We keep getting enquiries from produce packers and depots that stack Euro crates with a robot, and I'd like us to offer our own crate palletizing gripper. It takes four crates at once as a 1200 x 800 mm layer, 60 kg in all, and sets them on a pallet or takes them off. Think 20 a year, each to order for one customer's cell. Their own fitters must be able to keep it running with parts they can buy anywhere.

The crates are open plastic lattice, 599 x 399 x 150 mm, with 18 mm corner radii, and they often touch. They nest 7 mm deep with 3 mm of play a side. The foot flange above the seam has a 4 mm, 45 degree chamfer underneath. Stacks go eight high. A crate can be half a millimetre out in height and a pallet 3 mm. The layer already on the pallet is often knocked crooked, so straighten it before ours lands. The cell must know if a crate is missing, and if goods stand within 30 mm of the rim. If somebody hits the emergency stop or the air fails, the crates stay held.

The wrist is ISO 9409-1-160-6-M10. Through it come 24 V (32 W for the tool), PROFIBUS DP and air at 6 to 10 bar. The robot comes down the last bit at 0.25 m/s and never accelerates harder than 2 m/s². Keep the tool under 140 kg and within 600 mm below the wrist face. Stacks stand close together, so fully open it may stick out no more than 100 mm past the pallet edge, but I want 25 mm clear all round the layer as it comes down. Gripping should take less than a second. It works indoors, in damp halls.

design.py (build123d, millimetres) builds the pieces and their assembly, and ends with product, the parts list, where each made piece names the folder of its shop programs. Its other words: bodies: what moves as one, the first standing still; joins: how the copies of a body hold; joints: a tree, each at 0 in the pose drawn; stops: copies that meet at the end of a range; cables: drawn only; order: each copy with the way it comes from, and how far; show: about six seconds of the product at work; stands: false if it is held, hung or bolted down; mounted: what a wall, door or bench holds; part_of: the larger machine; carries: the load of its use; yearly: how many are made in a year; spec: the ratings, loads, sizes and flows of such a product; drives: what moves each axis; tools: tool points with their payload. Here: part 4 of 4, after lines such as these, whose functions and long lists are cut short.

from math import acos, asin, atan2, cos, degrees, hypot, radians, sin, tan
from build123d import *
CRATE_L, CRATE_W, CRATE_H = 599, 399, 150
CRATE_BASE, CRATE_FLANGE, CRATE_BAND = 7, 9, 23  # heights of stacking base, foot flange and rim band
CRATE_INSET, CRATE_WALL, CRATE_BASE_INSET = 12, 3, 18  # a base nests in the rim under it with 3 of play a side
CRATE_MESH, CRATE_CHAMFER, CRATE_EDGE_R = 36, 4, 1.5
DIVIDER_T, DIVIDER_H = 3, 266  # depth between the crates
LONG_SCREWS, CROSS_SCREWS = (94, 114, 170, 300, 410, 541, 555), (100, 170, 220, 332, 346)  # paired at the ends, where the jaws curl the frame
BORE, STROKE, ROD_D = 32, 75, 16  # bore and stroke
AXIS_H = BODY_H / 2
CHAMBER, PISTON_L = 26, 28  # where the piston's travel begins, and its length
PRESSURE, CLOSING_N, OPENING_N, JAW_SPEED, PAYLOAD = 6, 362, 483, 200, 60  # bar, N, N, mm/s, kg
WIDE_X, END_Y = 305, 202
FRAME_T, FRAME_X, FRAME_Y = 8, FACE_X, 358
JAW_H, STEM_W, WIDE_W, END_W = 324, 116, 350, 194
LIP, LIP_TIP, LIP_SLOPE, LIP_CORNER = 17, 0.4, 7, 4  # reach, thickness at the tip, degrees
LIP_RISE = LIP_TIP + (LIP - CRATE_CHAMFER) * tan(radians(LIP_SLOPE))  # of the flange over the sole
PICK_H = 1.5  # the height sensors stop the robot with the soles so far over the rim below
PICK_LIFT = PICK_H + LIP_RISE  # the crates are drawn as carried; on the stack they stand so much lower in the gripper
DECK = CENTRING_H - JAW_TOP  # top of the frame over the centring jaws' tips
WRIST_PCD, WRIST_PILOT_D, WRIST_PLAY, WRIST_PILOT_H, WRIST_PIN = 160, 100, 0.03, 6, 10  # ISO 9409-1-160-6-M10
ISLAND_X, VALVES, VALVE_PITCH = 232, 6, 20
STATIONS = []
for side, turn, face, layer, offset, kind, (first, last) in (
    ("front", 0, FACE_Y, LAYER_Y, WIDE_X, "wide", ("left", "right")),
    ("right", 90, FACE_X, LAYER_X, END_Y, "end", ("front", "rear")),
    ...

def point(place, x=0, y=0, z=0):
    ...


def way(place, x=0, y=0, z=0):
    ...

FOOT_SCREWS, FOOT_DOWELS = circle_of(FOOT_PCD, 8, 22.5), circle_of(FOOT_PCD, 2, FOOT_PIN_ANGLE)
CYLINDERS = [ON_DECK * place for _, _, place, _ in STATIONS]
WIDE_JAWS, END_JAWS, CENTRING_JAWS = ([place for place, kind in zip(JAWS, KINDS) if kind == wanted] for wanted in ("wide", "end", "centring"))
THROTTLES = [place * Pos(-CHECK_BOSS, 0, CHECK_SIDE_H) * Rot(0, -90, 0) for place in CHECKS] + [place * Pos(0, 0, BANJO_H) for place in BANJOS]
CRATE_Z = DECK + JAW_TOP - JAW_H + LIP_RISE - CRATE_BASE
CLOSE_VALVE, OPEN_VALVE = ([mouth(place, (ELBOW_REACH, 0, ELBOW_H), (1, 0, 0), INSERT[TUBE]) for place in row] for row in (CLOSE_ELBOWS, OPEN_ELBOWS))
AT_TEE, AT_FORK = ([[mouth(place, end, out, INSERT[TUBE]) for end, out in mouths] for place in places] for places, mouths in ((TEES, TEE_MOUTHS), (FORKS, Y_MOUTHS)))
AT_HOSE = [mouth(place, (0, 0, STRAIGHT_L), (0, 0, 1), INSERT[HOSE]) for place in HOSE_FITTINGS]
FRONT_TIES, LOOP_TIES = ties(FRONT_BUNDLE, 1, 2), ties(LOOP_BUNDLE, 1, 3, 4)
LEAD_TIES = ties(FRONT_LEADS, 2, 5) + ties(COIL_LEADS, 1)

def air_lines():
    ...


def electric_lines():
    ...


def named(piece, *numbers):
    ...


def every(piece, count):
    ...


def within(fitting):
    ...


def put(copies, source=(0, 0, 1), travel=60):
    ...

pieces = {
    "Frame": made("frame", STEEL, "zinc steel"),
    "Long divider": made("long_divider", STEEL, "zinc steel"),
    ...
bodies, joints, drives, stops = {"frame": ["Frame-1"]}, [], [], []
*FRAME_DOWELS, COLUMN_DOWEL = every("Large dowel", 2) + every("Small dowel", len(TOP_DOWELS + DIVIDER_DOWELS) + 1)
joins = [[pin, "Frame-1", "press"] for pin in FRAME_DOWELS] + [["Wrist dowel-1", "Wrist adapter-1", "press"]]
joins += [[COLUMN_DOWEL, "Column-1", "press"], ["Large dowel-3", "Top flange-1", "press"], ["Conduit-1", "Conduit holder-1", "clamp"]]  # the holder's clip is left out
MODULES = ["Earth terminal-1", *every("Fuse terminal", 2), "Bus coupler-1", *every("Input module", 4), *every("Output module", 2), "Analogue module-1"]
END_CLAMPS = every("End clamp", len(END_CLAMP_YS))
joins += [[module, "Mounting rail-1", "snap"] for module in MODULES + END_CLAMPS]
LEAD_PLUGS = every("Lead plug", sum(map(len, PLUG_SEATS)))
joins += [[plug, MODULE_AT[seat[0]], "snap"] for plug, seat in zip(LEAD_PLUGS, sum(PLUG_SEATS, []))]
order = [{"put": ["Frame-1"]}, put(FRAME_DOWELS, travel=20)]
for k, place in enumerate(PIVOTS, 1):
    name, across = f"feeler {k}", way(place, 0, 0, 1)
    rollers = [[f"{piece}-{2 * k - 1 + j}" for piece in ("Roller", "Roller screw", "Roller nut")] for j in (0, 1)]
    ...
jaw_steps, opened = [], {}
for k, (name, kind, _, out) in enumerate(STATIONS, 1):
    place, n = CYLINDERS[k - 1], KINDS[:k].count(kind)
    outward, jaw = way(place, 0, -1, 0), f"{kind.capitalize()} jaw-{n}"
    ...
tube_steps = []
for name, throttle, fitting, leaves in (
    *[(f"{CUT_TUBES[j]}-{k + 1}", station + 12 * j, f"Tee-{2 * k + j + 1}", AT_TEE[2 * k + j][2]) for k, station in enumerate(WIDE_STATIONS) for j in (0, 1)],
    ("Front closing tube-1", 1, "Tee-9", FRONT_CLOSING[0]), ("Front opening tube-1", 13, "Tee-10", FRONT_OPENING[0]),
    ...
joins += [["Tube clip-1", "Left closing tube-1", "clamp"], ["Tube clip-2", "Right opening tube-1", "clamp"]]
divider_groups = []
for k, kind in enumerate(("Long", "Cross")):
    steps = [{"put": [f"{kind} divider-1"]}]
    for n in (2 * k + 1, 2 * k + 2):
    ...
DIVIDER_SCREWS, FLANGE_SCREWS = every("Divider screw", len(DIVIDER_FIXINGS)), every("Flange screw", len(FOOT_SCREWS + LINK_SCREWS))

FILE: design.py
order += [
    {"group": "valve island", "steps": [
        {"put": ["Manifold-1"]}, *[put([f"Valve body-{k}", f"Valve spool-{k}", *named("Valve coil", 2 * k - 1, 2 * k)]) for k in range(1, VALVES + 1)],
        put(every("Valve screw", 2 * VALVES)), put(every("Valve plug", 2 * VALVES)[::2], (-1, 0, 0), 20), put(every("Valve plug", 2 * VALVES)[1::2], (1, 0, 0), 20), put(every("Silencer", 2), travel=20),
        *[put([f"Elbow {part}-{k}" for part in ("stud", "body", "collar")], travel=30) for k in range(1, 2 * VALVES + 1)],
        put(["Hose fitting-3"], (0, -1, 0), 20), put(["Tube fitting-1"], (-1, 0, 0), 20),
    ]},
    put(["@valve island"]),
    {"group": "regulator", "steps": [{"put": ["Regulator-1"]}, put(["Hose fitting-1"], (-1, 0, 0), 20), put(["Hose fitting-2"], (1, 0, 0), 20)]},
    put(["@regulator"], travel=90), put(named("Mounting screw", *range(9, 15)), (0, 0, -1), 20),
    {"group": "pressure switch", "steps": [
        {"put": ["Switch bracket-1"]}, put(["Pressure switch-1", "Pressure switch collar-1", "Pressure switch plug-1"], (0, -1, 0), 20), put(every("Switch screw", 2), (0, -1, 0), 25),
    ]},
    put(["@pressure switch"]), put(every("Bracket screw", 2), travel=20), put(every("Clip post", 2), travel=20), *tube_steps,
    {"put": every("Tube clip", 2), "in_place": "opened"}, put(every("Clip screw", 2)),
    {"group": "junction box", "steps": [
        {"put": ["Junction box-1"]}, put(["Conduit holder-1"], (-1, 0, 0), 20), {"put": every("Holder screw", 2), "path": [[30, 0, 0], [0, 0, 130]]},
        put(["Cable gland-1", "Power socket-1", "Bus socket-1"], (-1, 0, 0), 20), {"put": named("Gland nut", 1, 5) + ["Bus socket nut-1"], "path": [[30, 0, 0], [0, 0, 130]]},
        put(named("Cable gland", 2, 3, 4), (1, 0, 0), 20), {"put": named("Gland nut", 2, 3, 4), "path": [[-30, 0, 0], [0, 0, 130]]},
    ]},
    put(["@junction box"], travel=150), put(every("Box screw", 4), travel=20), put(["Mounting rail-1"], travel=130), put(every("Rail nut", 2), travel=20),
    *[put([module], travel=130) for module in MODULES], put(END_CLAMPS, travel=130),
    divider_groups[0], put(["@long divider"], (0, 0, -1), 290), put(DIVIDER_SCREWS[:2 * len(LONG_SCREWS)], (0, 0, -1), 290),
    divider_groups[1], put(["@cross divider"], (0, 0, -1), 290), put(DIVIDER_SCREWS[2 * len(LONG_SCREWS):], (0, 0, -1), 290),
    put(LEAD_PLUGS, travel=50),
    put(["Power plug nut-1", "Power plug-1"], (-1, 0, 0), 14), put(["Bus plug-1"], (-1, 0, 0), 14),
    put(["Box lid-1"], travel=30), put(every("Lid screw", 4), travel=20),
    put(["Conduit-1"], travel=40),
    {"put": every("Front tie", len(FRONT_TIES)) + every("Loop tie", len(LOOP_TIES)) + every("Lead tie", len(LEAD_TIES)), "in_place": "tied"},
    *jaw_steps,
    # Adapter and column go on the robot first, and stay there; the frame is hung on the column's foot, and taken off there
    {"group": "wrist", "steps": [
        {"put": ["Wrist adapter-1"]}, put(["Wrist dowel-1"], travel=20), put(every("Wrist screw", 6), (0, 0, -1), 45),
        {"group": "column", "steps": [
            {"put": ["Column-1"]}, put([COLUMN_DOWEL], travel=20), put(["Top flange-1"], travel=20), put(every("Neck screw", 8), travel=30), put(["Large dowel-3"], travel=20),
        ]},
        put(["@column"], (0, 0, -1), 20), put(FLANGE_SCREWS[len(FOOT_SCREWS):], (0, 0, -1), 170),
    ]},
    put(["@wrist"], travel=150), put(FLANGE_SCREWS[:len(FOOT_SCREWS)], (0, 0, -1), 300),
    {**put(every("Crate", 4), (0, 0, -1), 220), "aside": opened},
]
joins += [[f"Flow control body-{k}", f"Flow control stem-{k}", "snap"] for k in range(1, len(THROTTLES) + 1)]
joins += [[f"Elbow body-{k}", f"Elbow stud-{k}", "snap"] for k in range(1, 2 * VALVES + 1)]

OPEN = {name: STROKE - out for name, _, _, out in STATIONS}
GRIPPING, CENTRING = [name for name in OPEN if "centring" not in name], [name for name in OPEN if "centring" in name]
# In use the robot lowers the open gripper over the layer and lifts it off again
bodies["layer"] = every("Crate", 4)
joints.append({"name": "layer", "type": "slide", "on": "frame", "moves": "layer", "at": [0, 0, CRATE_Z], "axis": [0, 0, -1], "range": [0, CRATE_H + 10], "loose": True, "after": OPEN})

# Supplies, all from the robot through the conduit:
#   air, 6 bar, 10 mm hose -> regulator -> valve island and pressure switch; valves 1, 3, 5 and 6 each clamp one crate, valves 2 and 4 together work the centring jaws
#   24 V 2 A sensor rail, M23 plug -> fuse 1 -> bus coupler and input modules -> 24 cylinder switches, 4 feeler sensors and the pressure switch,
#     and analogue module -> 4 height sensors, 4 to 20 mA each; 0.8 A in all. The robot sinks until their readings centre on PICK_READING, and only then closes the jaws
#   24 V 2 A valve rail, M23 plug -> fuse 2 -> bus coupler's valve feed -> output modules -> 12 coils of 1.3 W, six at a time; the cell's emergency stop cuts this rail,
#     the valves keep their places and the check valves hold the jaws shut
#   PROFIBUS DP, violet cable, M12 plug -> bus coupler; earth -> earth terminal, rail and box
# Each sensor's and coil's lead ends in a keyed plug in the top of its module, which gives it 24 V, signal and 0 V; a broken lead reads as off: no goods, no grip, no air, no height
product = {
    "name": "Crate palletizing gripper",
    "yearly": 20,
    "pieces": pieces,
    "bodies": bodies,
    "joins": joins,
    "joints": joints,
    "stops": stops,
    "drives": drives,
    "tools": [{"on": "Frame-1", "at": [0, 0, DECK - FRAME_T], "payload_kg": PAYLOAD}],
    "carries": [{"on": every("Wide jaw", 4) + every("End jaw", 4), "newtons": round(9.81 * PAYLOAD)}],
    "cables": air_lines() + electric_lines(),
    "order": order,
    "show": [
        {"move": {name: OPEN[name] for name in GRIPPING}, "seconds": 0.8},  # the centring jaws keep the layer in place until the lips are out
        {"move": {name: OPEN[name] for name in CENTRING}, "seconds": 0.7},
        {"move": {"layer": CRATE_Z}, "seconds": 1.2},
        {"move": {"layer": PICK_LIFT}, "seconds": 1.2},  # the height sensors stop the robot
        {"move": {name: LIP - CRATE_CHAMFER + PICK_H + LIP_TIP for name in GRIPPING}, "seconds": 0.7},  # the lips pass over the rim below and meet the chamfers
        {"move": {"layer": LIP_RISE - LIP_TIP, **{name: LIP - CRATE_CHAMFER for name in GRIPPING}}, "seconds": 0.1},
        {"move": {"layer": 0, **{name: 0 for name in GRIPPING}}, "seconds": 0.4},  # the crates ride up the wedges
        {"move": {name: 0 for name in CENTRING}, "seconds": 0.9},
    ],
    "stands": False,
    "mounted": ["Wrist adapter-1", *every("Wrist screw", 6)],
    "part_of": "palletizing robot",
    "spec": {
        "grams": 110000,
        "volts": 24,
        "watts": 32,
        "mates": [["Wrist adapter-1", f"PCD {WRIST_PCD}"]],
        "loads": [
            *[{"on": f"{kind} jaw-1", "newtons": CLOSING_N, "way": list(way(place, 0, -1, 0)), "at": list(point(place, 0, 0, CRATE_FLANGE - JAW_H))} for kind, place in (("Wide", WIDE_JAWS[0]), ("End", END_JAWS[0]))],
            *[  # a crate with none opposite
                {"on": f"{kind} divider-1", "newtons": CLOSING_N, "way": toward, "at": [*at, CRATE_Z + CRATE_H - CRATE_WALL]}
                for kind, toward, at in (("Long", [0, 1, 0], (WIDE_X, -DIVIDER_T / 2)), ("Cross", [1, 0, 0], (-DIVIDER_T / 2, END_Y)))
            ],
            {"in": "Cylinder body-1", "bar": PRESSURE},
        ],
        "flows": [
            {"of": "air", "bar": PRESSURE, "bore": 4, "in": within(AT_HOSE[0]), "out": within(AT_HOSE[1])},
            {"of": "air", "bar": PRESSURE, "bore": 2, "in": within(AT_HOSE[2]), "out": within(CLOSE_VALVE[0])},
            {"of": "air", "bar": PRESSURE, "bore": 2, "in": within(AT_TEE[0][1]), "out": list(point(CYLINDERS[0], 0, CHAMBER + 10, AXIS_H + 12))},
        ],
    },
}
